Spot-welder, TIG and machine-tool operators need both hands on the work while they start the machine. They need a floor pedal switch that makes a circuit while it is pressed and lets go when the foot lifts. It is sold without a cable. The installer wires it on site and either leaves it loose or screws it down.

It lives among weld spatter, chips, dripping coolant and parts that fall off the bench. Falling parts should not start the machine, and people will stand on the unit. When not in use it is pushed under machine frames that clear the floor by 75 mm. Any exposed metal must be earthed.

The maker is a general metal and plastics manufacturer with its own casting, moulding, pressing, machining, coating and assembly, and the usual suppliers of catalogue parts.

| Item | Target or limit |
|---|---|
| Volume | 30,000 a year |
| Length × width | at most 220 × 110 mm |
| Height | under 75 mm |
| Mass without cable | at most 0.8 kg |
| Contacts | one changeover, 10 A at 380 V AC |
| Air, wired live parts to case | at least 3 mm |
| Force at tread's front edge | 10 to 40 N |
| Travel there | 8 to 15 mm |
| Switching point | 40 to 85 % of travel |
| Standing load, on tread or on top | 700 N, no lasting bend |
| Foot room over the tread | safety-shoe cap, 55 to 60 mm high |
| Cable | three cores of 2.5 mm², 8 to 12 mm outside |
| Floor fixing | 4 mm screws |
| Sealing of the electrical space | IP62, −10 to 50 °C |
| Life | 500,000 presses |

**Design reasoning**

**What 75 mm of height has to hold**

Base, pedal travel, pedal, shoe and any roof against falling parts must stack within 75 mm. A 60 mm shoe cap would leave 15 mm for all the rest, and the travel alone takes up to 15. Full foot room and a roof cannot both be had, so I keep the roof and make everything under the foot as low as I can.

The second hard case is 700 N. It can come down on the tread's front edge, further back under the roof, or on the roof itself while the unit stands loose.

**Switch behind the pedal, not under it**

The lowest-looking layout puts the microswitch under the tread. Lying on its side it is 17.5 mm thick, and the pedal needs about 6 mm of travel above it. With an 8 mm base and a 3.5 mm tread, the tread's top would be at 35 mm. Even at the full 75 mm height, a 2 mm roof would then leave only 38 mm for the shoe.

So the switch stands in a closed compartment at the rear, where there is height to spare. The tread's top comes down to 26 mm and the roof's underside is at 71, which leaves 45 mm at the mouth, and 54 with the pedal pressed.

The pedal's motion enters the compartment as rotation. A 6 mm steel shaft crosses it, with a pedal ear on each end. A push rod through the front wall would need a sliding seal or a boot just where chips gather. A turning shaft needs only an O-ring each side.

**Half a guard, cast with the cover**

A full hood with side walls would carry its load straight down. Within 110 mm, though, two 2 mm walls leave 106 mm inside, about the width of a work boot. I use a roof that reaches forward from the compartment's cover and is open at the sides. It covers the whole tread, which is 67 mm long. A tread of 90 mm would be easier to find with the foot, but its front 23 mm would lie open to falling parts.

The price is a cantilever. With 700 N at 141 mm from the rear edge, the moment at the compartment's front wall (86 mm) is 700 × 55 = 39 N·m. Five ribs under the roof, deepest at the rear, take it into the cover. The cover tips about its front stop studs, so each rear M4 screw sees about 700 × 67 / 62 / 2 = 380 N. The base's deck is 2.5 mm thick in general and 4.5 mm just ahead of the compartment, where this moment bends it.

**Where the foot's weight goes**

The pedal turns 6.5° and its toe then lies flat on the deck. The front edge is 78.5 mm from the pivot, so the travel is 78.5 × sin 6.5° = 8.9 mm.

A stop at the spring, 51 mm ahead of the pivot, would be simpler. But 700 N at the toe, 69 mm ahead, would then load that stop with 700 × 69 / 51 = 950 N and pull up on the shaft with 250 N. With the stop at the toe, a load there passes through the base's rim to the floor. Further back, part of it goes through the shaft into the compartment's walls. None of it reaches the switch.

The upper stop is a pair of M4 set screws in tails behind the pivot. They land on pads of the base and also set the rest angle.

**Spring and switching point**

The coil spring is 18 mm across, of 1.5 mm wire with 3.75 active coils, so its rate is about 3 N/mm. It is 25 mm long free, 16 at rest and 10.2 pressed, against 8.6 solid. That gives 27 to 44 N at the spring, and 18 to 29 N at the front edge (× 51 / 78.5). Wire stress when pressed is 8 × 44 × 16.5 / (π × 1.5³) × 1.13 = 620 MPa, moderate for spring wire of this size. A post on the base and a cup in the pedal hold its ends.

A cranked arm on the shaft lifts the roller of an inverted microswitch by 2.9 mm. The switch trips after 1.8 mm, which is 62 % of the travel. With the switch's ±0.4 mm tolerance that is 48 to 76 %. At the pedal's stop 1.3 mm of overtravel remains, or 0.9 at worst. The arm's tip can be bent to trim the point.

**Keeping water out and current in**

A 2 mm nitrile gasket is squeezed to 1.6 mm, set by studs on the cover and not by the screwdriver. The O-rings, 1.2 mm thick in a 1.025 mm gap, are squeezed 15 %. Plastic bushes pressed in after them keep them in place. A bought PG16 gland seals and grips the cable.

The switch's terminals face up for wiring. The dome's inside is at 65.5 mm and a ring terminal's barrel reaches 61.5, so 4 mm of air remains. A polyester sheet separates the terminals from the steel bracket, and a cast rib steers the cores away from arm and shaft.

The earth core has its own screw. The cover is earthed through its screws, and the pedal through the spring, whose seats are left bare, and the bare shaft bores. Contacts that move can fail, so the pedal also has a fine-stranded copper lead of 2.5 mm². It runs inside the compartment, from one of the arm's screws to a screw of its own in a blind hole of the base. The ear screws pull the shaft hard against the pedal's bare bores, so from lead to pedal there are only clamped joints.

**Materials and processes at 30,000 a year**

Base, cover and pedal are die-cast aluminium A380, powder coated. Zinc casts as well but is about 2.4 times as dense, and the three castings alone would break the 0.8 kg limit. Moulded plastic would suffer from spatter. Die casting asks for draft, even walls of 2 to 2.5 mm, and ribs instead of bulk. Slides core the gland and shaft bores, so that reaming removes little and the seals lie in sound metal.

The arm and bracket are stamped from DC01 strip, the spring post is cold headed, the shaft is ground from free-cutting bar, and the spring is coiled with ground ends. All are zinc plated. The gasket and insulator are cut on steel-rule dies. Switch, gland parts, earth lead, bushes, O-rings, screws, nuts and washers are bought.

**Order of assembly**

O-rings and bushes go into the base first, then the spring post, its screw and the spring. A fixture holds the pedal level on the spring while the shaft slides through ears and walls. The arm goes on next, with the pedal's earth lead, and serves as a handle to line up the shaft for the ear screws. Stop screws and earth terminal follow. Switch, insulator and bracket are joined on the bench and screwed in as one. Gland, gasket and cover close the unit.

**Check against the brief**

- Volume: met by the choice of processes; tooling not costed.
- Size: met, 176 × 100 mm over gland and ears, 73 mm high.
- Mass: met by estimate, about 0.7 kg; to be weighed.
- Contacts: met, the bought switch is rated 15 A at 380 V.
- Air to the case: met, 4 mm wired.
- Earthing: to be tested. The pedal's copper lead must outlast 500,000 presses, as the contact of spring and shaft alone is not sure.
- Force: met, 18 to 29 N at the front edge.
- Travel: met, 8.9 mm.
- Switching point: 48 to 76 % over the switch's tolerance, but not yet shown for the whole unit. To the 40 % limit only about 0.2 mm is left at the roller, and casting, bracket and arm vary too. Each arm must be trimmed to its switch at assembly.
- 700 N: missed at the guard's front corners, otherwise to be tested. I estimate peaks of at most about 110 MPa in pedal and base and 100 in the guard, against a yield of 160. This assumes a sole across the guard; the whole load on one front corner would bend that corner. Ribs must reach the corners, sized for that load; whether they leave the shoe its room is still to be checked.
- Foot room: missed. At 45 mm, a safety cap enters only with its tip. Only this tip reaches the tread, so pressing it must be tried in safety shoes.
- Falling parts: partly met. The roof keeps off what drops straight down, but a part that bounces in at the open front or sides can still press the tread. The pedal needs a latch that a shoe frees and a loose part doesn't; whether the shoe's tip can work it is still to be tried.
- Cable: diameter met by the gland's range, 6 to 13 mm; anchorage missed. The gland is the cable's only hold, so a hard pull reaches the terminals. The pressure screw must be one that also clamps the cable, clears the floor 19.5 mm below its axis and adds at most 44 mm to the length.
- Floor fixing: met, with three holes. The cover's flange comes within 2.5 mm of the rear holes' axes, so those screws go in before the cover.
- IP62 and temperature: to be tested. The earth and bracket screws pass through the compartment's floor and rely on sealing paste and thread sealant.
- Life: to be tested.

The weakness I like least is the upper stop. A chip about 1 mm thick under a set screw can keep the pedal low enough to hold the switch on, so a sure release among chips is missed. The stop must move under the arm, inside the closed compartment, and stay adjustable. Arm and shaft must take the blow of a released pedal, up to (27 + 44) / 2 N × 5.8 mm = 0.21 J, without bending.

The ribs to the guard's corners, the clamping pressure screw, the pedal's latch and the stop under the arm are not in the model that follows, and all four hold up its release. Will 45 mm do for the shoe's tip, or may the unit be at least 15 mm taller, for a 60 mm cap, and stay out from under the frames?

design.py (build123d, millimetres) builds the pieces and their assembly, and ends with product, the parts list, where each made piece names the folder of its shop programs. Its other words: bodies: what moves as one, the first standing still; joins: how the copies of a body hold; joints: a tree, each at 0 in the pose drawn; stops: copies that meet at the end of a range; followers: pushed along until they touch; springs: their two ends; cables: drawn only; order: each copy with the way it comes from, and how far; show: about six seconds of the product at work; yearly: how many are made in a year; spec: the ratings, loads, sizes and flows of such a product.

FILE: design.py
"""Industrial foot switch with a half guard. In the pieces, x runs from the rear edge to the toe and z up from the underside."""
from math import copysign, cos, radians, sin, tan

from build123d import *


WALL, RIB, COVER_WALL = 2.5, 2.2, 2  # die castings
DRAFT, CORE_DRAFT = 1.5, 3
CAST_STOCK, DRILL_POINT = 0.25, 31  # left in cored bores for the drill, and the slope that its point leaves
CLEAR = {3: 3.4, 4: 4.5, 5: 5.5}  # clearance holes for screws
LOCK_D, LOCK_T = {3: 6.2, 4: 7.6, 5: 9.2}, {3: 0.8, 4: 0.9, 5: 1.2}  # spring lock washers, DIN 127 B

# Base plate
LENGTH, WIDTH, DECK = 170, 97, 8
WAIST_X, TOE_W = 98.5, 80.5  # it tapers from the waist to the toe
HOLLOW = DECK - WALL
REAR_HOLES, REAR_HOLE_D = [(5.5, -42), (5.5, 42)], 6  # the three cored holes take 4 mm floor screws
TOE_HOLE_X, TOE_HOLE_D, HOLE_BOSS_D = 162, 5.5, 10.5
CROSS_RIB_X, POST_X, RIB_PITCH = 64.5, 129, 22.5
SHORT_RIBS = [(96.5, RIB_PITCH / 2), (104.5, 1.5 * RIB_PITCH)]  # where each pair starts
RING_OD, RING_ID = 21, 16  # round the centre screw
APRON_X, APRON_W, APRON_R = (70, 110), 86, 12  # the deck is thicker round the compartment's front, where a foot on the guard bends it
APRON_T, APRON_SLOPE = 2, 30

# Switch compartment, measured at its rim
BOX_X, BOX_L, BOX_W, BOX_R, RIM = 46, 80, 78, 6.5, 38
BOX_DRAFT, BOX_CORE_DRAFT, BOX_WALL = 1, 1.8, 2
CORNER_L, CORNER_W = 15, 8  # corner posts
SCREW_INSET_X, SCREW_INSET_Y, COVER_TAP = 6.5, 4.2, 9  # cover screws
COVER_SCREWS = [(BOX_X + i * (BOX_L / 2 - SCREW_INSET_X), j * (BOX_W / 2 - SCREW_INSET_Y)) for i in (-1, 1) for j in (-1, 1)]
BRACKET_SCREWS, EARTH_SCREW = [(28.5, -23.5), (47.5, -23.5)], (22.5, 11.5)
BOSS_D, BOSS_TOP = 9, DECK + 3.5  # inside, at these three screws
LUG_W, LUG_T, LUG_REACH, LUG_TUBE, LUG_BARREL, LUG_TURN = 8, 1.6, 14, 4.2, 7, 60  # the earth core's ring terminal
BOND_SCREW, BOND_BOSS_D, BOND_TOP, BOND_TAP = (63, 9), 7, 14, 7  # the pedal's earth lead ends on this masked boss, whose hole is blind
BOND_LUG_W, BOND_REACH = 6, 11  # that lead's ring terminals
FENCE, FENCE_T, FENCE_TOP = ((27, -10.5), (62, 37.5)), 3.2, 26.5  # a rib that turns the cores away from roller, arm and shaft

# Pivot
PIVOT_X, PIVOT_Z, BORE, SWING = 78, 20, 6, 6.5
SHAFT_D, SHAFT_L = BORE - 0.05, 99
NOSE_L, NOSE_ANGLE, RAMP = 1.5, 20, 30  # lead-ins for the seals: at the shaft's ends, and at its flat and the mouths of its holes
FLAT, FLAT_L, MOUTH_Z = 1.8, 17, 2.4  # the arm's flat, and where the holes' mouths begin, so far from the axis
KEEPER_D, KEEPER_L, KEEPER_FLANGE, KEEPER_T = 8, 4, 12, 1  # pressed-in flanged bushes keep the seals and guide the ears
KEEPER_Y = BOX_W / 2 + (RIM - PIVOT_Z + KEEPER_FLANGE / 2) * tan(radians(BOX_DRAFT))
SEAL_CORD, SEAL_ROOM, SEAL_LEAD = 1.2, 1.8, 0.4  # O-rings 6 x 1.2 lie behind them in the same bores
SEAL_Y = KEEPER_Y + KEEPER_T - KEEPER_L - SEAL_ROOM

# Gland: bought pressure screw and cut-out seal to DIN 46320, for cable of 6 to 13 mm
GLAND_Z, GLAND_BOSS_W, GLAND_FACE = 19.5, 26, 1
GLAND_D, GLAND_PITCH, GLAND_BORE = 22.5, 1.41, 21.2  # thread PG16, DIN 40430
GLAND_TAP, GLAND_SEAT, GLAND_END, CABLE_WAY = 9, 13, 16.5, 14
NUT_AF, NUT_HEAD, NUT_BORE, NUT_TURN = 24, 4.5, 17.5, 20
NUT_SHANK, NUT_NECK, NUT_CHAMFER = 7, 1.5, 0.8
BUSH_D, BUSH_L, BUSH_BORE = 20.5, 7, 12.5  # its rings pull out to 7.5, 10 or 12.5; here for 3 x 2.5 mm2 rubber cable
WASHER_D, WASHER_T = 20, 1  # one at each end of the bush
BUSH_SQUEEZE = 1.25  # 18 %; the nut has 1.5 mm more to go for a cable that lies loose in its ring
BUSH_END = GLAND_SEAT + (GLAND_BORE - WASHER_D) / 2 * tan(radians(DRILL_POINT)) - WASHER_T
BUSH_X, CABLE_END = BUSH_END - BUSH_L + BUSH_SQUEEZE, GLAND_END + 5

# Pedal: level at rest; pressed, its toe lies flat on the deck, over the rim, so that the foot's load goes straight to the floor
PEDAL_REAR, PEDAL_SHOULDER, PEDAL_TOE, PEDAL_TOE_W = 89.5, 96.5, 156.5, 82.5  # the toe ends with the guard and stops short of the floor screw
TREAD, SKIRT, LAND_X = 25, 15, 148
EAR_IN, EAR_OUT, EAR_R, EAR_STEP = 41, 50, 6.5, 1  # tail and neck stand EAR_STEP behind the boss
EAR_Y, EAR_BOTTOM = (EAR_IN + EAR_OUT) / 2, PIVOT_Z - EAR_R
EAR_TOP, EAR_HOLE = TREAD + 2, 3.2  # the ear screws are cross pins, in close holes
TAIL_X, TAIL_Z = 52.5, 16
REST_X, REST_Y, REST_TIP, REST_SCREW_L = 60, EAR_Y - EAR_STEP / 2, TAIL_Z - 2, 16  # set screws in the ears' tails are the upper stop
LAND = [(x, PIVOT_Z - (PIVOT_Z - DECK) / cos(radians(SWING)) + (x - PIVOT_X) * tan(radians(SWING))) for x in (LAND_X, LENGTH)]  # the lower stop
PEDAL_EDGE = [(TAIL_X - 5, TAIL_Z), (PIVOT_X - 11, TAIL_Z, 6), (PIVOT_X - 4, EAR_BOTTOM, EAR_R),
              (PIVOT_X + 10, EAR_BOTTOM, 20), (WAIST_X + 4, SKIRT, 20), (*LAND[0], 20), LAND[1]]
TREAD_RIBS, TREAD_PITCH, GRIP = 6, 9, 1
PEDAL_RIBS = (-24, -12, 12, 24)

# Return spring, on a post and in a cup of the pedal; both its seats are bare, so that it bonds the pedal to the earthed base
POST_D, POST_H, COLLAR_AF, COLLAR_H = 11, 7.5, 12, 2.5
SPRING_D, SPRING_WIRE, SPRING_COILS = 18, 1.5, 3.75
SPRING_FREE, SPRING_L = 25, 16  # free, and with the pedal at rest: 18 to 29 N at the toe
CUP_D = SPRING_D + 3

# Gasket and cover
GASKET_T, GASKET_LIP = 2, 1
GASKET_INSET, GASKET_HOLE = 1.4, 4.3
SEAT = RIM + 0.8 * GASKET_T
STUD_D, STUD_PITCH = 4, 5  # a stud beside each screw lands on the base and holds the gasket's squeeze at 20 %
STUDS = [(x + copysign(STUD_PITCH, BOX_X - x), y) for x, y in COVER_SCREWS]
OVERHANG, FLANGE_TOP = 2.8, 46
SCREW_SEAT, SCREW_WELL_D = SEAT + 3.5, 9
DOME_REAR, DOME_W, DOME_TOP = 8, 57, 67.5  # it leaves 4 mm of air over a wired terminal
GUARD_REAR, GUARD_FRONT, GUARD_R = 84.5, 156.5, 11
GUARD_REAR_W, GUARD_W = 98, 102  # it widens toward its mouth
GUARD_TOP, BRIM = 73, 66.5  # the mouth is 45 mm clear over the tread, and 54 when that is pressed
COVER_EDGE = [(0, SEAT), (GUARD_REAR + 3.5, SEAT, 0.5), (GUARD_REAR + 4.5, BRIM - 12, 15),
              (GUARD_REAR + GUARD_R + 1.5, BRIM, 4), (GUARD_FRONT + 5, BRIM + 3)]
GUARD_RIBS, GUARD_RIB_PITCH, GUARD_RIB_T = 5, 13.5, 3  # knees under the guard, which run out at its mouth
GUARD_RIB_EDGE = [(GUARD_REAR, SEAT + 4), (GUARD_REAR + 15, BRIM - 6, 20), (GUARD_FRONT + 2, GUARD_TOP - COVER_WALL)]

# Microswitch of the Z-15GW22 pattern (two 4.2 holes at 25.4), terminals up
SWITCH_L, SWITCH_T, SWITCH_HOLES = 49.2, 17.5, 25.4
SWITCH_BELOW, SWITCH_ABOVE, SWITCH_STEP = 12, 8, 3  # from its holes
TERMINALS = [(-19, SWITCH_ABOVE), (0, SWITCH_ABOVE + SWITCH_STEP), (19, SWITCH_ABOVE)]  # common, normally open, normally closed
HINGE, PLUNGER_X, LEVER_SWING = (-12.5, -14), -6, 9
ROLLER_D, ROLLER_REST = 9.5, 32  # from holes to crown: it trips at 30.2, resets by 30.7 and bottoms at 27.8; the arm lifts it to 29.1
ROLLER = (13, ROLLER_D / 2 - ROLLER_REST)

# What carries and works the microswitch
BRACKET_T, BRACKET_L, BRACKET_FOOT, BRACKET_CORNER = 2, 36, 17, 3
SWITCH_X, SWITCH_Z, BRACKET_Y = 38.5, 45.5, -13
BRACKET_TOP = SWITCH_Z + 6.5
INSULATOR_T, INSULATOR_L, INSULATOR_Z = 0.5, 53, (SWITCH_Z - 12, SWITCH_Z + 16)
SWITCH_Y = BRACKET_Y + INSULATOR_T + SWITCH_T / 2
SWITCH_SCREWS = [(SWITCH_X + s * SWITCH_HOLES / 2, SWITCH_Z) for s in (-1, 1)]
ARM_T, ARM_W, ARM_CORNER, ARM_SCREW_PITCH = 1.5, 15, 2, 7.5
ARM_BACK, ARM_KNEE, ARM_REACH = 4, 7, 31  # from the shaft's axis
ARM_BEND, ARM_DROP = 60, PIVOT_Z + FLAT + ARM_T - (SWITCH_Z - ROLLER_REST)  # its tip is bent to trim the trip point
ARM_SCREWS = [SWITCH_Y + s * ARM_SCREW_PITCH / 2 for s in (-1, 1)]
SHAFT_HOLES = (-EAR_Y, *ARM_SCREWS, EAR_Y)

PIVOT = Pos(PIVOT_X, 0, PIVOT_Z)
SIDES = [PIVOT * Rot(angle, 0, 0) for angle in (90, -90)]  # z runs out along the shaft
GLAND = Pos(0, 0, GLAND_Z) * Rot(0, 90, 0)  # z runs into the gland
EARTH = Pos(*EARTH_SCREW, BOSS_TOP) * Rot(0, 0, LUG_TURN)  # x runs along the lug
BOND_LUGS = [seat * Rot(0, 0, 90) for seat in (PIVOT * Pos(0, ARM_SCREWS[1], FLAT + ARM_T), Pos(*BOND_SCREW, BOND_TOP))]  # on the arm and on the base, x likewise
POSE = Location((0, 0, EAR_OUT), (-90, 0, 0))
UP, DOWN = (Align.CENTER, Align.CENTER, Align.MIN), (Align.CENTER, Align.CENTER, Align.MAX)


def lean(height, angle=DRAFT):
    return height * tan(radians(angle))


def mirrored(half):
    """A closed outline from its half on the +y side."""
    return [(x, -y) for x, y in half] + half[::-1]


def at_x(sketch, *xs):
    return [v for v in sketch.vertices() if any(abs(v.X - x) < 0.01 for x in xs)]


def corners(sketch):
    """The vertices of a sketch that are still sharp."""
    ends = [(e @ t, e % t) for e in sketch.edges() for t in (0, 1)]
    ways = lambda v: [way for point, way in ends if (point - Vector(v)).length < 1e-4]
    return [v for v in sketch.vertices() if abs(ways(v)[0].dot(ways(v)[1])) < 0.999]


def drafted(sketch, start, end, angle=DRAFT, edge=0):
    """A sketch carried from one height to another, narrowing by its draft, with the far edge rounded."""
    way, solids = (1 if end > start else -1), []
    for face in sketch.faces():
        with BuildPart() as body:
            extrude(face, abs(end - start), dir=(0, 0, way))
            draft(body.faces().filter_by(Axis.Z, reverse=True), Plane.XY, way * angle)
            if edge:
                fillet(body.edges().group_by(Axis.Z)[-1 if way > 0 else 0], edge)
        solids += body.solids()
    return Pos(0, 0, start) * Part(solids)


def pin(x, y, d, start, end, angle=CORE_DRAFT):
    """A round boss or cored hole, d across at its start."""
    return Pos(x, y, start) * Rot(180 * (end < start), 0, 0) * Solid.make_cone(d / 2, d / 2 - lean(abs(end - start), angle), abs(end - start))


def under(line):
    """All that lies under a side profile of (x, z) and (x, z, radius) corners."""
    with BuildPart() as room:
        with BuildSketch(Plane.XZ) as side:
            Polygon((-60, line[0][1]), (-60, -40), (260, -40), (260, line[-1][1]), *[p[:2] for p in line[::-1]], align=None)
            for x, _, radius in line[1:-1]:
                fillet(at_x(side, x), radius)
        extrude(amount=100, both=True)
    return room.part


def plate(x0, x1, width, radius):
    with BuildSketch() as outline:
        with Locations(((x0 + x1) / 2, 0)):
            RectangleRounded(x1 - x0, width, radius)
    return outline.sketch


def rim(grow):
    return plate(BOX_X - BOX_L / 2 - grow, BOX_X + BOX_L / 2 + grow, BOX_W + 2 * grow, BOX_R + grow)


def mouth(inset=0):
    """The compartment's opening between its corner posts; the front posts also bear the shaft."""
    with BuildSketch() as opening:
        with Locations((BOX_X, 0)):
            Rectangle(BOX_L - 2 * (BOX_WALL + inset), BOX_W - 2 * (BOX_WALL + inset))
        with Locations((BOX_X, 0)), GridLocations(BOX_L, BOX_W, 2, 2):
            RectangleRounded(2 * (CORNER_L + inset), 2 * (CORNER_W + inset), 2.5 + inset, mode=Mode.SUBTRACT)
        fillet(corners(opening), 2.5 - inset)
    return opening.sketch


def gland_bore(stock=0, taper=0):
    """The gland's bore with its conical seat; with stock and taper, as a slide forms it."""
    r, way, end = GLAND_BORE / 2 - stock, CABLE_WAY / 2, GLAND_END + 0.5
    with BuildPart() as bore:
        with BuildSketch(Plane.XZ):
            Polygon((0, 0), (r, 0), (r - lean(GLAND_SEAT, taper), GLAND_SEAT), (way, GLAND_SEAT + lean(GLAND_BORE / 2 - way, DRILL_POINT) - stock), (way - 0.1, end), (0, end), align=None)
        revolve(axis=Axis.Z)
    return GLAND * bore.part


def gland_boss():
    """A round-topped boss through the rear wall, drawn down to the deck."""
    with BuildPart() as boss:
        with BuildSketch(Plane.YZ) as face:
            with Locations((0, DECK - 1)):
                Trapezoid(GLAND_BOSS_W + 2 * lean(GLAND_Z - DECK), GLAND_Z + GLAND_BOSS_W / 2 - DECK + 1, 90 - DRAFT, align=(Align.CENTER, Align.MIN))
            fillet(face.vertices().group_by(Axis.Y)[-1], GLAND_BOSS_W / 2 - 0.3)
        extrude(amount=2 * GLAND_END)
        add(drafted(plate(GLAND_FACE, GLAND_END, BOX_W, 1), DECK - 2, RIM), mode=Mode.INTERSECT)
    return boss.part


def fence():
    with BuildSketch() as plan:
        SlotCenterPoint((Vector(FENCE[0]) + Vector(FENCE[1])) / 2, FENCE[1], FENCE_T)
    return drafted(plan.sketch, DECK - 1, FENCE_TOP, 2, edge=0.6)


def seal_bore():
    """One side's counterbore for O-ring and bush, with its lead-in."""
    r = KEEPER_D / 2
    mouth_y = BOX_W / 2 + lean(RIM - PIVOT_Z, BOX_DRAFT)
    with BuildPart() as bore:
        with BuildSketch(Plane.XZ):
            Polygon((0, SEAL_Y - lean(r, DRILL_POINT)), (r, SEAL_Y), (r, mouth_y - SEAL_LEAD), (r + SEAL_LEAD + 1, mouth_y + 1), (0, mouth_y + 1), align=None)
        revolve(axis=Axis.Z)
    return bore.part


def slide_cores():
    """What three slides core out: the gland's bore, and stepped leads for the shaft's, so that the seals lie in sound metal."""
    lead = pin(0, 0, KEEPER_D - 2 * CAST_STOCK, EAR_IN, SEAL_Y + CAST_STOCK) + pin(0, 0, BORE - 2 * CAST_STOCK, SEAL_Y + 1, BOX_W / 2 - CORNER_W - 1.5)
    return [gland_bore(CAST_STOCK, CORE_DRAFT), *[side * lead for side in SIDES]]


def roots(part, z):
    """The edges where bosses and walls stand on the level faces at z."""
    return [e for f in part.faces().filter_by(Axis.Z).filter_by_position(Axis.Z, z - 0.01, z + 0.01) for w in f.inner_wires() for e in w.edges()]


def sole(inset=0):
    with BuildSketch() as outline:
        Polygon(*mirrored([(0, WIDTH / 2), (WAIST_X, WIDTH / 2), (LENGTH, TOE_W / 2)]), align=None)
        fillet(at_x(outline, WAIST_X), 150)
        fillet(at_x(outline, 0, LENGTH), 5.5)
        if inset:
            offset(amount=-inset)
    return outline.sketch


def base_casting():
    with BuildSketch() as pockets:
        add(sole(WALL))
        with Locations((CROSS_RIB_X, 0), (POST_X, 0)):
            Rectangle(RIB, WIDTH, mode=Mode.SUBTRACT)
        for start, end, y in [(0, LENGTH, 0), (CROSS_RIB_X, LENGTH, RIB_PITCH), *[(x, POST_X, y) for x, y in SHORT_RIBS]]:
            with Locations(*[((start + end) / 2, side) for side in {-y, y}]):
                RectangleRounded(end - start, RIB, 0.5, mode=Mode.SUBTRACT)
        with Locations((POST_X, 0)):
            Circle(RING_OD / 2, mode=Mode.SUBTRACT)
        with Locations(*[(x - HOLE_BOSS_D / 2, y + y / abs(y) * HOLE_BOSS_D / 2) for x, y in REAR_HOLES]):
            RectangleRounded(2 * HOLE_BOSS_D, 2 * HOLE_BOSS_D, HOLE_BOSS_D / 2, mode=Mode.SUBTRACT)
        with Locations((TOE_HOLE_X + HOLE_BOSS_D / 2, 0)):
            SlotOverall(2 * HOLE_BOSS_D, HOLE_BOSS_D, mode=Mode.SUBTRACT)
        fillet(corners(pockets), 1.15)
        with Locations((POST_X, 0)):
            Circle(RING_ID / 2)
    with BuildSketch() as toe_bay:  # its ribs and boss stand a little off the floor
        add(sole(WALL))
        with Locations((POST_X, 0)):
            Circle(RING_OD / 2, mode=Mode.SUBTRACT)
        split(bisect_by=Plane.YZ.offset(POST_X + RIB / 2))
        fillet(corners(toe_bay), 1.15)
    with BuildPart() as base:
        add(drafted(sole(), 0, DECK, edge=1))
        add(drafted(plate(*APRON_X, APRON_W, APRON_R), DECK, DECK + APRON_T, 90 - APRON_SLOPE, edge=2))
        fillet(roots(base, DECK), 2)
        add(drafted(rim(lean(RIM - DECK, BOX_DRAFT)), DECK, RIM, BOX_DRAFT))
        fillet(base.edges(Select.NEW), 1)
        add([Pos(REST_X + 0.5, side * (REST_Y - 3)) * drafted(plate(-3, 3, 11, 1.5), DECK - 1, REST_TIP, CORE_DRAFT) for side in (-1, 1)])  # the ears' set screws land on these
        add(drafted(mouth(), RIM, DECK, BOX_CORE_DRAFT, edge=1), mode=Mode.SUBTRACT)
        add([pin(*BOND_SCREW, BOND_BOSS_D, DECK, BOND_TOP), *[pin(x, y, BOSS_D, DECK, BOSS_TOP) for x, y in (*BRACKET_SCREWS, EARTH_SCREW)]])
        fillet([e for e in roots(base, DECK) if e.is_closed], 0.8)
        add(gland_boss())
        fillet(base.edges(Select.NEW), 0.6)
        add(fence())
        fillet(base.edges(Select.NEW), 0.5)
        add(drafted(pockets.sketch, 0, HOLLOW, CORE_DRAFT + 1, edge=0.6), mode=Mode.SUBTRACT)
        add(drafted(toe_bay.sketch, 0, 0.7, CORE_DRAFT + 1), mode=Mode.SUBTRACT)
        add(pin(POST_X, 0, CLEAR[5] + 0.3, HOLLOW, DECK), mode=Mode.SUBTRACT)
        add([pin(x, y, REAR_HOLE_D, 0, DECK) for x, y in REAR_HOLES] + [pin(TOE_HOLE_X, 0, TOE_HOLE_D, 0, DECK)], mode=Mode.SUBTRACT)
        add(slide_cores(), mode=Mode.SUBTRACT)
    return base.part


def make_base():
    with BuildPart() as base:
        add(base_casting())
        with Locations(*[(x, y, RIM) for x, y in COVER_SCREWS]):
            Cylinder(2, COVER_TAP, align=DOWN, mode=Mode.SUBTRACT)
        with Locations(*[(x, y, BOSS_TOP) for x, y in (*BRACKET_SCREWS, EARTH_SCREW)]):
            Cylinder(2, BOSS_TOP, align=DOWN, mode=Mode.SUBTRACT)
        with Locations((*BOND_SCREW, BOND_TOP)):
            Cylinder(1.5, BOND_TAP, align=DOWN, mode=Mode.SUBTRACT)
        with Locations(PIVOT * Rot(90, 0, 0)):
            Cylinder(BORE / 2, 2 * EAR_OUT, mode=Mode.SUBTRACT)
        add([gland_bore(), *[side * seal_bore() for side in SIDES]], mode=Mode.SUBTRACT)
        with Locations(GLAND):
            Cylinder(GLAND_D / 2, GLAND_TAP, align=UP, mode=Mode.SUBTRACT)
    return base.part


def pedal_room():
    """The ribbed hollow under the tread, and the spring's cup."""
    with BuildSketch() as bays:
        add(pedal_outline())
        offset(amount=-WALL)
        Rectangle(2 * (PEDAL_REAR + WALL), WIDTH, mode=Mode.SUBTRACT)
        with Locations(*[(POST_X, y) for y in PEDAL_RIBS]):
            Rectangle(LENGTH, RIB, mode=Mode.SUBTRACT)
        with Locations((POST_X, 0)):
            Circle(CUP_D / 2 + RIB - 0.5, mode=Mode.SUBTRACT)
        fillet(corners(bays), 1.8)
    with BuildSketch() as cup, Locations((POST_X, 0)):
        Circle(CUP_D / 2)
    return [drafted(bays.sketch, EAR_BOTTOM, TREAD - WALL, CORE_DRAFT, edge=1), drafted(cup.sketch, EAR_BOTTOM, DECK + SPRING_L, CORE_DRAFT, edge=0.8)]

def pedal_outline():
    neck, boss = EAR_OUT - EAR_STEP, EAR_R + 0.5
    flank = [(PIVOT_X - boss - 4, neck), (PIVOT_X - boss, EAR_OUT), (PIVOT_X + boss, EAR_OUT), (PEDAL_REAR + 1, neck), (PEDAL_SHOULDER, EAR_OUT)]
    with BuildSketch() as outline:
        Polygon(*mirrored([(PEDAL_REAR, EAR_IN), (TAIL_X, EAR_IN), (TAIL_X, neck), *flank, (PEDAL_TOE, PEDAL_TOE_W / 2)]), align=None)
        fillet(at_x(outline, PEDAL_TOE, *[x for x, _ in flank]), 6)
        fillet(corners(outline), 2)
    return outline.sketch


def pedal_casting():
    with BuildSketch() as grip:
        for k in range(TREAD_RIBS):
            with Locations((POST_X + (k - 3) * TREAD_PITCH, 0)):
                SlotOverall(WIDTH - 12 - 2 * k, 3.5, rotation=90)
        with Locations((POST_X, 0)):
            Circle(CUP_D / 2 + WALL)
        fillet(corners(grip), 1)
    with BuildPart() as pedal:
        add(drafted(pedal_outline(), EAR_BOTTOM, TREAD, edge=1.2))
        add(drafted(grip.sketch, TREAD, TREAD + GRIP, 20))
        add([Pos(PIVOT_X, side * EAR_Y) * drafted(plate(-EAR_R, EAR_R, LOCK_D[3] + 1.4, 3), TREAD - 1.5, EAR_TOP, 5, edge=0.4) for side in (-1, 1)])  # seats of the ear screws
        add([under(PEDAL_EDGE), *pedal_room()], mode=Mode.SUBTRACT)
    return pedal.part


def make_pedal():
    with BuildPart() as pedal:
        add(pedal_casting())
        with Locations(PIVOT * Rot(90, 0, 0)):
            Cylinder(BORE / 2, 2 * EAR_OUT, mode=Mode.SUBTRACT)
        with Locations((PIVOT_X, -EAR_Y, PIVOT_Z), (PIVOT_X, EAR_Y, PIVOT_Z)):
            Cylinder(EAR_HOLE / 2, TREAD, align=UP, mode=Mode.SUBTRACT)
        with Locations((REST_X, -REST_Y), (REST_X, REST_Y)):
            Cylinder(2, TREAD, align=UP, mode=Mode.SUBTRACT)
    return pedal.part

def guard(inset):
    """The guard's outer body, or the room under it."""
    with BuildSketch() as plan:
        Polygon(*mirrored([(GUARD_REAR + inset, GUARD_REAR_W / 2 - inset), (GUARD_FRONT + 10, GUARD_W / 2 - inset)]), align=None)
        fillet(at_x(plan, GUARD_REAR + inset), GUARD_R - inset)
    return drafted(plan.sketch, SEAT, GUARD_TOP - inset, 2, edge=4 - inset)


def guard_ribs():
    """Ribs with rounded roots: what is left of the room under the guard when the bays between them are taken out."""
    with BuildSketch() as plan, Locations((GUARD_FRONT, 0)), GridLocations(0, GUARD_RIB_PITCH, 1, GUARD_RIBS):
        Rectangle(LENGTH, GUARD_RIB_T)
    with BuildPart() as bays:
        add(guard(COVER_WALL))
        add(drafted(plan.sketch, GUARD_TOP - COVER_WALL, SEAT, 2), mode=Mode.SUBTRACT)
        fillet([e for e in bays.edges(Select.NEW) if e.center().Z > SEAT + 1 and e.center().X < GUARD_FRONT], 0.8)
    return guard(COVER_WALL) - bays.part - under(GUARD_RIB_EDGE)


def cover_rooms():
    """The hollows of flange, dome and guard, and the cored screw holes."""
    flange = plate(BOX_X - BOX_L / 2 + CORNER_L, BOX_X + BOX_L / 2 - CORNER_L, BOX_W - 2 * WALL, 2.5)
    dome = plate(DOME_REAR + COVER_WALL + 0.2, BOX_X + BOX_L / 2 - WALL - 0.2, DOME_W - 2 * COVER_WALL, 3.5)
    return [drafted(flange, SEAT, FLANGE_TOP - COVER_WALL, CORE_DRAFT + 2, edge=1), drafted(dome, SEAT, DOME_TOP - COVER_WALL, 2, edge=2), guard(COVER_WALL),
            *[pin(x, y, CLEAR[4] + 0.3, SEAT, SCREW_SEAT, 2.5) for x, y in COVER_SCREWS]]


def make_cover():
    with BuildPart() as cover:
        add(drafted(plate(DOME_REAR, GUARD_REAR + 15, DOME_W, 6), SEAT, DOME_TOP, 2, edge=4))
        add(guard(0))
        fillet(cover.edges(Select.NEW), 3)
        add(drafted(rim(OVERHANG), SEAT, FLANGE_TOP, CORE_DRAFT, edge=1.5))
        fillet([e for e in cover.edges(Select.NEW) if e.bounding_box().min.Z > FLANGE_TOP - 0.01], 1.5)
        add([pin(x, y, SCREW_WELL_D, FLANGE_TOP + 0.1, SCREW_SEAT) for x, y in COVER_SCREWS], mode=Mode.SUBTRACT)
        add([*cover_rooms(), under(COVER_EDGE)], mode=Mode.SUBTRACT)
        add(guard_ribs())
        add(drafted(plate(-20, GUARD_FRONT + 1, GUARD_W + 2, 8), SEAT, GUARD_TOP, 2, edge=0.8), mode=Mode.INTERSECT)
        add([pin(x, y, STUD_D, SEAT, RIM) for x, y in STUDS])
    return cover.part


def make_gasket():
    with BuildPart() as gasket:
        with BuildSketch():
            add(rim(GASKET_LIP))
            add(mouth(GASKET_INSET), mode=Mode.SUBTRACT)
            with Locations(*[((x + stud) / 2, y) for (x, y), (stud, _) in zip(COVER_SCREWS, STUDS)]):
                RectangleRounded(GASKET_HOLE + STUD_PITCH, GASKET_HOLE, STUD_D / 2, mode=Mode.SUBTRACT)
        extrude(amount=GASKET_T)
    return gasket.part


def make_gland_nut():
    """Pressure screw PG16."""
    r, neck, bore = GLAND_D / 2, GLAND_D / 2 - NUT_CHAMFER, NUT_BORE / 2
    with BuildPart() as nut:
        with BuildSketch(Plane.XZ):
            Polygon((bore, -NUT_HEAD), (NUT_AF / 2 - 0.5, -NUT_HEAD), (NUT_AF / 2 + 3, 2 - NUT_HEAD), (NUT_AF / 2 + 3, 0), (neck, 0), (neck, NUT_NECK),
                    (r, NUT_NECK), (r, NUT_SHANK - NUT_CHAMFER), (neck, NUT_SHANK), (bore, NUT_SHANK), align=None)
        revolve(axis=Axis.Z)
        with BuildSketch():
            RegularPolygon(NUT_AF / 2, 6, major_radius=False)
        extrude(amount=NUT_SHANK, both=True, mode=Mode.INTERSECT)
    return nut.part


def make_ring(outside, bore, height):
    with BuildPart() as ring:
        with BuildSketch():
            Circle(outside / 2)
            Circle(bore / 2, mode=Mode.SUBTRACT)
        extrude(amount=height)
    return ring.part


def make_shaft():
    r, half, rise = SHAFT_D / 2, SHAFT_L / 2, 1.5
    tip, run = r - lean(NOSE_L, NOSE_ANGLE), rise / tan(radians(RAMP))
    with BuildPart() as shaft:
        with BuildSketch():
            Polygon(*mirrored([(0, half), (tip, half), (r, half - NOSE_L)]), align=None)
        revolve(axis=Axis.Y)
        with BuildSketch(Plane.YZ), Locations((SWITCH_Y, FLAT)):
            Trapezoid(FLAT_L + 2 * run, rise, RAMP, rotation=180, align=(Align.CENTER, Align.MAX))
        extrude(amount=r, both=True, mode=Mode.SUBTRACT)
        with Locations(*[(0, y) for y in SHAFT_HOLES]):
            Cylinder(1.5, BORE, mode=Mode.SUBTRACT)
            with Locations(Pos(0, 0, MOUTH_Z), Rot(180, 0, 0) * Pos(0, 0, MOUTH_Z)):
                Cone(1.5, 1.5 + run, rise, align=UP, mode=Mode.SUBTRACT)
    return shaft.part


def make_arm():
    foot = -ARM_KNEE - ARM_DROP / tan(radians(ARM_BEND))
    with BuildPart() as arm:
        with BuildSketch(Plane.XZ):
            with BuildLine():
                FilletPolyline((ARM_BACK, ARM_T / 2), (-ARM_KNEE, ARM_T / 2), (foot, ARM_T / 2 - ARM_DROP), (-ARM_REACH, ARM_T / 2 - ARM_DROP), radius=1.5 * ARM_T)
            trace(line_width=ARM_T)
        extrude(amount=ARM_W / 2, both=True)
        fillet(arm.edges().filter_by(Axis.Z), ARM_CORNER)
        with Locations((0, -ARM_SCREW_PITCH / 2), (0, ARM_SCREW_PITCH / 2)):
            Cylinder(CLEAR[3] / 2, ARM_T, align=UP, mode=Mode.SUBTRACT)
    return arm.part


def make_bracket():
    y, z = BRACKET_Y - BRACKET_T / 2, BOSS_TOP + BRACKET_T / 2
    with BuildPart() as bracket:
        with BuildSketch(Plane.YZ.offset(SWITCH_X)):
            with BuildLine():
                FilletPolyline((BRACKET_Y - BRACKET_FOOT, z), (y, z), (y, BRACKET_TOP), radius=1.5 * BRACKET_T)
            trace(line_width=BRACKET_T)
        extrude(amount=BRACKET_L / 2, both=True)
        fillet(bracket.edges().filter_by(Axis.Z).group_by(Axis.Y)[0] + bracket.edges().filter_by(Axis.Y).group_by(Axis.Z)[-1], BRACKET_CORNER)
        with Locations(*[(x, side, z) for x, side in BRACKET_SCREWS]):
            Cylinder(CLEAR[4] / 2, BRACKET_T, mode=Mode.SUBTRACT)
        with BuildSketch(Plane.XZ.offset(-BRACKET_Y)), Locations(*SWITCH_SCREWS):
            Circle(2)  # tapped M4
        extrude(amount=BRACKET_T, mode=Mode.SUBTRACT)
    return bracket.part


def make_insulator():
    with BuildPart() as insulator:
        with BuildSketch():
            with Locations((SWITCH_X, sum(INSULATOR_Z) / 2)):
                RectangleRounded(INSULATOR_L, INSULATOR_Z[1] - INSULATOR_Z[0], 3)
            with Locations(*SWITCH_SCREWS):
                Circle(CLEAR[4] / 2, mode=Mode.SUBTRACT)
        extrude(amount=INSULATOR_T)
    return insulator.part


def make_spring_post():
    with BuildPart() as post:
        Cylinder(POST_D / 2, POST_H, align=UP)
        fillet(post.edges().group_by(Axis.Z)[-1], 0.4)
        with BuildSketch():
            RegularPolygon(COLLAR_AF / 2, 6, major_radius=False)  # a socket holds it here while its screw is tightened
        extrude(amount=COLLAR_H)
        Cylinder(2.5, POST_H, align=UP, mode=Mode.SUBTRACT)
    return post.part


def make_spring():
    with BuildPart() as spring:
        Cylinder(SPRING_D / 2, SPRING_L, align=UP)
        Cylinder(SPRING_D / 2 - SPRING_WIRE, SPRING_L, align=UP, mode=Mode.SUBTRACT)
    return spring.part


def make_switch_body():
    with BuildPart() as body:
        with Locations((0, 0, -SWITCH_BELOW)):
            Box(SWITCH_L, SWITCH_T, SWITCH_BELOW + SWITCH_ABOVE, align=UP)
        fillet(body.edges().filter_by(Axis.Z), 1.5)
        Box(17, SWITCH_T, SWITCH_ABOVE + SWITCH_STEP, align=UP)
        with Locations(*[(HINGE[0], y, HINGE[1] + 0.5) for y in (-5, 5)]):
            Box(5, 2, 4)  # the lever's bearings
        with Locations((HINGE[0], 0, HINGE[1])):
            Cylinder(0.85, 12, rotation=(90, 0, 0), mode=Mode.SUBTRACT)
        with Locations((-SWITCH_HOLES / 2, 0), (SWITCH_HOLES / 2, 0)):
            Cylinder(2.1, SWITCH_T, rotation=(90, 0, 0), mode=Mode.SUBTRACT)
        with Locations((PLUNGER_X, 0, -SWITCH_BELOW)):
            Cylinder(2, 4, align=UP, mode=Mode.SUBTRACT)
        with Locations(*[(x, 0, z) for x, z in TERMINALS]):
            Cylinder(2, 6, align=DOWN, mode=Mode.SUBTRACT)
    return body.part


def make_switch_lever():
    tip = (ROLLER[0], ROLLER[1] + ROLLER_D / 2 + 1.2)
    with BuildPart() as lever:
        with BuildSketch(Plane.XZ):
            with BuildLine():
                Line(HINGE, (tip[0] + 2.5, tip[1] - 0.5))
            trace(line_width=1)
        extrude(amount=3.5, both=True)
        with Locations((HINGE[0], 0, HINGE[1])):
            Cylinder(0.8, 12, rotation=(90, 0, 0))
        with Locations((PLUNGER_X, 0, HINGE[1] - 1.3)):
            Cylinder(1.2, 4, align=UP)  # the plunger, drawn as one with the lever
        with Locations(*[(tip[0], y, tip[1]) for y in (-3, 3)]):
            Box(4, 1, ROLLER_D / 2 + 3, align=DOWN)
        with Locations((ROLLER[0], 0, ROLLER[1])):
            Cylinder(ROLLER_D / 2, 4, rotation=(90, 0, 0))
            Cylinder(1, 7, rotation=(90, 0, 0))
    return lever.part


def make_terminal():
    """A terminal plate of the switch with its M4 binding screw."""
    with BuildPart() as terminal:
        Box(8, 8, 0.8, align=UP)
        Cylinder(3.5, 3, align=UP)
        fillet(terminal.edges().group_by(Axis.Z)[-1], 1)
        Cylinder(2, 5, align=DOWN)
        with Locations((0, 0, 3)):
            Box(8, 1, 1, align=DOWN, mode=Mode.SUBTRACT)
    return terminal.part


def make_screw(d, length):
    """ISO 7045 pan head with a cross recess."""
    head_d, head_h = {3: (5.6, 2.4), 4: (8, 3.1), 5: (9.5, 3.7)}[d]
    with BuildPart() as screw:
        Cylinder(head_d / 2, head_h, align=UP)
        fillet(screw.edges().group_by(Axis.Z)[-1], 0.55 * head_h)
        Cylinder(d / 2, length, align=DOWN)
        chamfer(screw.edges().group_by(Axis.Z)[0], 0.12 * d)
        for plane in (Plane.XZ, Plane.YZ):
            with BuildSketch(plane):
                Polygon((-0.15 * d, 0.25 * head_h), (0.15 * d, 0.25 * head_h), (0.6 * d, head_h), (-0.6 * d, head_h), align=None)
            extrude(amount=0.11 * d, both=True, mode=Mode.SUBTRACT)
    return screw.part


def make_rest_screw():
    """ISO 4026 M4."""
    with BuildPart() as screw:
        Cylinder(2, REST_SCREW_L, align=DOWN)
        chamfer(screw.edges().group_by(Axis.Z)[0], 0.7)
        with BuildSketch():
            RegularPolygon(1, 6, major_radius=False)
        extrude(amount=-2.5, mode=Mode.SUBTRACT)
    return screw.part


def make_nut():
    """ISO 4032 M4."""
    with BuildPart() as nut:
        with BuildSketch():
            RegularPolygon(3.5, 6, major_radius=False)
            Circle(2, mode=Mode.SUBTRACT)
        extrude(amount=3.2)
    return nut.part


def make_lock_washer(d):
    """DIN 127 B, pressed flat."""
    with BuildPart() as washer:
        with BuildSketch():
            Circle(LOCK_D[d] / 2)
            Circle(d / 2 + 0.05, mode=Mode.SUBTRACT)
            Rectangle(d + 1, 0.3, align=(Align.MIN, Align.CENTER), mode=Mode.SUBTRACT)
        extrude(amount=LOCK_T[d])
    return washer.part


def make_earth_lug(d=4, width=LUG_W, reach=LUG_REACH):
    """Bare ring terminal 2.5 mm2."""
    with BuildPart() as lug:
        with BuildSketch():
            Circle(width / 2)
            Rectangle(reach - LUG_BARREL + 0.5, LUG_TUBE - 1, align=(Align.MIN, Align.CENTER))
            Circle(d / 2 + 0.15, mode=Mode.SUBTRACT)
        extrude(amount=LUG_T)
        with Locations(Pos(reach, 0, LUG_TUBE / 2) * Rot(0, 90, 0)):
            Cylinder(LUG_TUBE / 2, LUG_BARREL, align=DOWN)
            Cylinder(1.3, LUG_BARREL - 1, align=DOWN, mode=Mode.SUBTRACT)
    return lug.part


def make_shaft_bush():
    with BuildPart() as bush:
        with Locations((0, 0, KEEPER_T)):
            Cylinder(KEEPER_D / 2, KEEPER_L, align=DOWN)
        Cylinder(KEEPER_FLANGE / 2, KEEPER_T, align=UP)
        chamfer(bush.edges().group_by(Axis.Z)[0], 0.3)
        Cylinder(BORE / 2, 2 * KEEPER_L, mode=Mode.SUBTRACT)
        chamfer(bush.edges().group_by(Axis.Z)[-1], 0.3)
    return bush.part


def make_o_ring():
    with BuildPart() as ring:
        Torus((BORE + SEAL_CORD) / 2, SEAL_CORD / 2)
    return ring.part


if __name__ == "__main__":
    gland, switch = POSE * GLAND, POSE * Pos(SWITCH_X, SWITCH_Y, SWITCH_Z)
    cover_seats = [POSE * Pos(x, y, SCREW_SEAT) for x, y in COVER_SCREWS]
    ear_seats = [POSE * Pos(PIVOT_X, y, EAR_TOP) for y in (-EAR_Y, EAR_Y)]
    arm_seats = [POSE * PIVOT * Pos(0, y, FLAT + ARM_T + lug) for y, lug in zip(ARM_SCREWS, (0, LUG_T))]  # the second also holds the earth lead
    bond_seat = POSE * BOND_LUGS[1] * Pos(0, 0, LUG_T)
    switch_seats = [POSE * Pos(x, SWITCH_Y + SWITCH_T / 2, z) * Rot(-90, 0, 0) for x, z in SWITCH_SCREWS]
    centre_seat, earth_seat = POSE * Pos(POST_X, 0, HOLLOW) * Rot(180, 0, 20), POSE * EARTH * Pos(0, 0, LUG_T)
    locked = {d: Pos(0, 0, t) for d, t in LOCK_T.items()}  # on top of a lock washer

    assembly = Compound(children=[
        POSE * make_base(),  # Base-1
        POSE * make_cover(),  # Cover-1
        POSE * Pos(0, 0, (RIM + SEAT - GASKET_T) / 2) * make_gasket(),  # Gasket-1
        *[seat * locked[4] * make_screw(4, 12) for seat in cover_seats],  # Cover screw
        POSE * make_pedal(),  # Pedal-1
        POSE * PIVOT * make_shaft(),  # Shaft-1
        *[seat * locked[3] * make_screw(3, 10) for seat in ear_seats],  # Ear screw
        *[POSE * Pos(REST_X, y, REST_TIP + REST_SCREW_L) * make_rest_screw() for y in (-REST_Y, REST_Y)],  # Rest screw
        *[POSE * Pos(REST_X, y, TREAD) * make_nut() for y in (-REST_Y, REST_Y)],  # Lock nut
        POSE * PIVOT * Pos(0, SWITCH_Y, FLAT) * make_arm(),  # Arm-1
        *[seat * locked[3] * make_screw(3, 8) for seat in arm_seats],  # Arm screw
        *[POSE * lug * make_earth_lug(3, BOND_LUG_W, BOND_REACH) for lug in BOND_LUGS],  # Bond lug
        bond_seat * locked[3] * make_screw(3, 8),  # Bond screw-1
        *[POSE * side * Pos(0, 0, SEAL_Y + SEAL_ROOM - SEAL_CORD / 2) * make_o_ring() for side in SIDES],  # O-ring
        *[POSE * side * Pos(0, 0, KEEPER_Y) * make_shaft_bush() for side in SIDES],  # Shaft bush
        POSE * Pos(POST_X, 0, DECK) * make_spring_post(),  # Spring post-1
        centre_seat * locked[5] * make_screw(5, 10),  # Centre screw-1
        POSE * Pos(POST_X, 0, DECK) * make_spring(),  # Spring-1
        POSE * make_bracket(),  # Bracket-1
        *[POSE * Pos(x, y, BOSS_TOP + BRACKET_T) * make_screw(4, 10) for x, y in BRACKET_SCREWS],  # Bracket screw
        POSE * Pos(0, BRACKET_Y + INSULATOR_T, 0) * Rot(90, 0, 0) * make_insulator(),  # Insulator-1
        switch * make_switch_body(),  # Microswitch body-1
        switch * make_switch_lever(),  # Microswitch lever-1
        *[switch * Pos(x, 0, z) * make_terminal() for x, z in TERMINALS],  # Microswitch terminal
        *[seat * locked[4] * make_screw(4, 22) for seat in switch_seats],  # Switch screw
        POSE * EARTH * make_earth_lug(),  # Earth lug-1
        earth_seat * locked[4] * make_screw(4, 10),  # Earth screw-1
        *[seat * make_lock_washer(3) for seat in ear_seats + arm_seats + [bond_seat]],  # Lock washer M3
        *[seat * make_lock_washer(4) for seat in cover_seats + switch_seats + [earth_seat]],  # Lock washer M4
        centre_seat * make_lock_washer(5),  # Lock washer M5-1
        gland * Pos(0, 0, BUSH_X - BUSH_SQUEEZE / 2) * make_ring(BUSH_D, BUSH_BORE, BUSH_L),  # Gland bush-1
        *[gland * Pos(0, 0, x) * make_ring(WASHER_D, CABLE_WAY, WASHER_T) for x in (BUSH_END, BUSH_X - WASHER_T)],  # Gland washer
        gland * Pos(0, 0, BUSH_X - WASHER_T - NUT_SHANK) * Rot(0, 0, -NUT_TURN) * make_gland_nut(),  # Gland nut-1
    ])


def point(x, y, z):
    """A point of the pieces' frame, where it lies in the product."""
    return list((POSE * Pos(x, y, z)).position)


def way(x, y, z):
    """A direction of the pieces' frame, as it points in the product."""
    return [x, z, -y]


def put(*names, side, travel):
    return {"put": list(names), "from": way(*side), "travel": travel}


def cable(d, finish, *through):
    return {"d": d, "finish": finish, "through": [["frame", point(*at), way(*heading)] for at, heading in through]}


def core(finish, y, x, z):
    """A core from the cable's end, along the fence and up the switch's open side to the terminal at x, z."""
    x, z = SWITCH_X + x, SWITCH_Z + z + 1.6
    return cable(3.2, finish, ((CABLE_END, y, GLAND_Z + 1.5), AHEAD), ((CABLE_END + 9 - y, 15 - y, GLAND_Z + 12), ABOVE), ((x, 9, z), RIGHT), ((x, SWITCH_Y + 3.5, z), RIGHT))


def earth_core():
    """It runs along the fence, and in a slack loop into the lug's barrel."""
    back = (-cos(radians(LUG_TURN)), -sin(radians(LUG_TURN)), 0)
    on_lug = lambda x, y: (EARTH * Pos(x, y, LUG_TUBE / 2)).position
    return cable(3.2, "green plastic", ((CABLE_END, 0, GLAND_Z - 2.5), AHEAD), (on_lug(0, -11), (1, 1, 0)), (on_lug(LUG_REACH + 8, -11), LEFT),
                 (on_lug(LUG_REACH + 4, 0), back), (on_lug(LUG_REACH - 3, 0), back))


def bond_lead():
    """The pedal's own earth lead, in a half turn from the arm to the base."""
    arm, base = BOND_LUGS
    on_lug = lambda lug, x: (lug * Pos(x, 0, LUG_TUBE / 2)).position
    lead = cable(3.2, "green plastic", (on_lug(arm, BOND_REACH - 3), LEFT), (on_lug(arm, BOND_REACH + 8), LEFT), (((PIVOT_X + BOND_SCREW[0]) / 2, 27, 24), (-1, 0, -0.5)),
                 (on_lug(base, BOND_REACH), RIGHT), (on_lug(base, BOND_REACH - 3), RIGHT))
    for end in lead["through"][:2]:
        end[0] = "pedal"
    return lead


def copies(name, count, first=1):
    return [f"{name}-{first + k}" for k in range(count)]


ABOVE, BELOW, AHEAD, BEHIND, LEFT, RIGHT = (0, 0, 1), (0, 0, -1), (1, 0, 0), (-1, 0, 0), (0, 1, 0), (0, -1, 0)
GREY = "#8f8e96 paint"
YELLOW_ZINC = {"material": "cold-heading steel C10C", "finish": "brass"}  # zinc plated and yellow passivated, which only looks like brass
SWITCH = "roller-lever microswitch Z-15GW22, 49 x 17.5 x 24, changeover, 15 A 380 V, screw terminals"
product = {
    "name": "Industrial foot switch with half guard",
    "yearly": 30000,
    "pieces": {
        "Base": {"folder": "base", "material": "aluminium A380", "finish": GREY, "threads": [{"male": False, "d": GLAND_D, "pitch": GLAND_PITCH, "from": [GLAND_FACE, 0, GLAND_Z], "to": [GLAND_TAP, 0, GLAND_Z]}]},
        "Cover": {"folder": "cover", "material": "aluminium A380", "finish": "#e8912a paint"},
        "Pedal": {"folder": "pedal", "material": "aluminium A380", "finish": GREY, "threads": [{"male": False, "d": 4, "pitch": 0.7, "from": [REST_X, y, TREAD], "to": [REST_X, y, TAIL_Z]} for y in (-REST_Y, REST_Y)]},
        "Gasket": {"folder": "gasket", "material": "rubber NBR", "finish": "black rubber"},
        "Shaft": {"folder": "shaft", "material": "free-cutting steel 11SMnPb30", "finish": "zinc steel"},
        "Arm": {"folder": "arm", "material": "steel DC01", "finish": "zinc steel"},
        "Bracket": {"folder": "bracket", "material": "steel DC01", "finish": "zinc steel", "threads": [{"male": False, "d": 4, "pitch": 0.7, "from": [x, BRACKET_Y, z], "to": [x, BRACKET_Y - BRACKET_T, z]} for x, z in SWITCH_SCREWS]},
        "Insulator": {"folder": "insulator", "material": "PET", "finish": "clear"},

        "Spring post": {"folder": "spring_post", "material": "cold-heading steel C10C", "finish": "zinc steel"},
        "Spring": {"folder": "spring", "material": "spring steel", "finish": "zinc steel"},
        "Gland nut": {"bought": "gland pressure screw PG16, DIN 46320, hexagon 24, black nylon", "material": "PA6", "finish": "#2c2c2e plastic", "grams": 2.5,
                      "threads": [{"male": True, "d": GLAND_D, "pitch": GLAND_PITCH, "from": [0, 0, NUT_SHANK], "to": [0, 0, NUT_NECK]}]},
        "Gland washer": {"bought": "shim ring DIN 988 14 x 20 x 1", "material": "steel", "finish": "zinc steel", "grams": 1.3},
        "Gland bush": {"bought": "cut-out gland seal PG16, DIN 46320, 20.5 x 7, rings 7.5, 10 and 12.5, nitrile", "material": "rubber NBR", "finish": "black rubber", "grams": 2},
        "Microswitch body": {"bought": SWITCH, "material": "bakelite", "finish": "black plastic", "grams": 24, "threads": [{"male": False, "d": 4, "pitch": 0.7, "from": [x, 0, z], "to": [x, 0, z - 6]} for x, z in TERMINALS]},
        "Microswitch lever": {"bought": SWITCH, "material": "stainless steel 304", "finish": "stainless steel", "grams": 3},
        "Microswitch terminal": {"bought": SWITCH, "material": "brass", "finish": "brass", "grams": 1.5, "threads": [{"male": True, "d": 4, "pitch": 0.7, "from": [0, 0, 0], "to": [0, 0, -5]}]},
        "Cover screw": {"bought": "ISO7045 M4x12", **YELLOW_ZINC},  # these earth the cover, through its masked screw wells
        "Ear screw": {"bought": "ISO7045 M3x10", **YELLOW_ZINC},
        "Arm screw": {"bought": "ISO7045 M3x8", **YELLOW_ZINC},
        "Bond screw": {"bought": "ISO7045 M3x8", **YELLOW_ZINC},
        "Bond lug": {"bought": "bare ring terminal 2.5 mm2, M3, on the pedal's earth lead", "material": "copper, tinned", "finish": "tin", "grams": 1},
        "Centre screw": {"bought": "ISO7045 M5x10", **YELLOW_ZINC},
        "Bracket screw": {"bought": "ISO7045 M4x10", **YELLOW_ZINC},  # set with thread sealant, which locks them and closes the floor
        "Switch screw": {"bought": "ISO7045 M4x22", **YELLOW_ZINC},
        "Earth screw": {"bought": "ISO7045 M4x10", **YELLOW_ZINC},  # with sealing paste that doesn't set, so that it can be undone; the lug lies on a masked boss
        "Earth lug": {"bought": "bare ring terminal 2.5 mm2, M4", "material": "copper, tinned", "finish": "tin", "grams": 1.2},
        "Rest screw": {"bought": f"ISO4026 M4x{REST_SCREW_L}", "finish": "zinc steel"},  # set once and locked by its nut, so it has no joint
        "Lock nut": {"bought": "ISO4032 M4"},
        **{f"Lock washer M{d}": {"bought": f"spring lock washer M{d}, DIN 127 B, {d}.1 x {LOCK_D[d]} x {LOCK_T[d]}", "material": "spring steel", "finish": "zinc steel", "grams": grams}
           for d, grams in ((3, 0.1), (4, 0.2), (5, 0.4))},
        "Shaft bush": {"bought": "flanged plain bush 6 x 8 x 4, flange 12, plastic", "material": "filled pa6 with solid lubricant", "finish": "dark grey plastic", "grams": 0.22},
        "O-ring": {"bought": "ORING 6x1.2", "material": "rubber NBR"},  # greased
    },
    "bodies": {
        "frame": ["Base-1"],
        "pedal": ["Pedal-1", "Shaft-1", "Arm-1", "Bond lug-1", *copies("Lock washer M3", 4), *[c for name in ("Ear screw", "Arm screw", "Rest screw", "Lock nut") for c in copies(name, 2)]],
        "switch lever": ["Microswitch lever-1"],
    },
    "joins": [[bush, "Base-1", "press"] for bush in copies("Shaft bush", 2)],
    "joints": [
        {"name": "press", "type": "hinge", "on": "frame", "moves": "pedal", "at": point(PIVOT_X, 0, PIVOT_Z), "axis": [0, 0, -1], "range": [0, SWING]},
        {"name": "trip", "type": "hinge", "on": "frame", "moves": "switch lever", "at": point(SWITCH_X + HINGE[0], SWITCH_Y, SWITCH_Z + HINGE[1]), "axis": [0, 0, 1], "range": [0, LEVER_SWING]},
    ],
    "stops": [{"joint": "press", "at": 0, "between": ["Rest screw-1", "Base-1"]}, {"joint": "press", "at": SWING, "between": ["Pedal-1", "Base-1"]}],
    "followers": [{"joint": "trip", "between": ["Microswitch lever-1", "Arm-1"], "toward": -1}],
    "springs": [{"copy": "Spring-1", "from": ["frame", point(POST_X, 0, DECK)], "to": ["pedal", point(POST_X, 0, DECK + SPRING_L)]}],
    "cables": [  # the installer's three-core cable, fused in the machine that it switches; it is drawn only as far out as the gland's bush
        cable(BUSH_BORE, "black rubber", ((BUSH_X, 0, GLAND_Z), AHEAD), ((CABLE_END, 0, GLAND_Z), AHEAD)),
        core("brown plastic", 2, *TERMINALS[0]),
        core("blue plastic", -2, *TERMINALS[1]),
        earth_core(),  # green and yellow
        bond_lead(),  # fitted by the maker, green and yellow too
    ],
    "order": [
        {"put": ["Base-1"]},
        put("O-ring-1", side=RIGHT, travel=15),
        put("O-ring-2", side=LEFT, travel=15),
        put("Shaft bush-1", side=RIGHT, travel=15),
        put("Shaft bush-2", side=LEFT, travel=15),
        put("Spring post-1", side=ABOVE, travel=30),
        put("Lock washer M5-1", side=BELOW, travel=15),
        put("Centre screw-1", side=BELOW, travel=25),
        put("Spring-1", side=ABOVE, travel=30),
        put("Pedal-1", side=ABOVE, travel=45),  # a fixture holds it level on the spring
        put("Shaft-1", side=LEFT, travel=105),
        put("Arm-1", side=ABOVE, travel=40),  # it is the handle that brings the shaft's holes under the ears'
        put(*copies("Bond lug", 2), side=ABOVE, travel=30),
        put(*copies("Lock washer M3", 3, first=3), side=ABOVE, travel=30),
        put(*copies("Arm screw", 2), "Bond screw-1", side=ABOVE, travel=35),
        put(*copies("Lock washer M3", 2), side=ABOVE, travel=25),
        put(*copies("Ear screw", 2), side=ABOVE, travel=30),
        put(*copies("Rest screw", 2), side=ABOVE, travel=30),
        put(*copies("Lock nut", 2), side=ABOVE, travel=25),
        put("Earth lug-1", side=ABOVE, travel=35),
        put("Lock washer M4-7", side=ABOVE, travel=35),
        put("Earth screw-1", side=ABOVE, travel=40),
        {"group": "switch", "steps": [
            {"put": ["Bracket-1"]},
            put("Insulator-1", side=LEFT, travel=15),
            put("Microswitch body-1", "Microswitch lever-1", *copies("Microswitch terminal", 3), side=LEFT, travel=30),
            put(*copies("Lock washer M4", 2, first=5), side=LEFT, travel=15),
            put(*copies("Switch screw", 2), side=LEFT, travel=35)]},
        put("@switch", side=ABOVE, travel=50),
        put(*copies("Bracket screw", 2), side=ABOVE, travel=60),
        put("Gland washer-1", side=BEHIND, travel=25),
        put("Gland bush-1", side=BEHIND, travel=25),
        put("Gland washer-2", side=BEHIND, travel=20),
        put("Gland nut-1", side=BEHIND, travel=20),
        put("Gasket-1", side=ABOVE, travel=35),
        put("Cover-1", side=ABOVE, travel=35),
        put(*copies("Lock washer M4", 4), side=ABOVE, travel=40),
        put(*copies("Cover screw", 4), side=ABOVE, travel=50),
    ],
    "show": [{"move": {"press": angle}, "seconds": seconds} for angle, seconds in ((SWING, 1.2), (SWING, 0.8), (0, 1), (SWING, 0.8), (0, 0.8), (SWING, 0.6), (0, 0.8))],
    "spec": {
        "volts": 380, "ip": 62, "grams": 670,
        "size": [176, 73, 100],  # over the gland, the guard and the ears
        "loads": [{"on": "Pedal-1", "newtons": 700, "way": way(*BELOW), "at": point(POST_X + 2 * TREAD_PITCH, 0, TREAD + GRIP)},
                  {"on": "Pedal-1", "newtons": 700, "way": way(*BELOW), "at": point(POST_X, 0, TREAD + GRIP)},
                  {"on": "Cover-1", "newtons": 700, "way": way(*BELOW), "at": point(GUARD_FRONT - 15, 0, GUARD_TOP)}],
        "work": [{"drive": "press", "by": "foot", "out": "trip", "travel": 6.3, "newtons": 75}],  # 3 N at the roller
    },
}
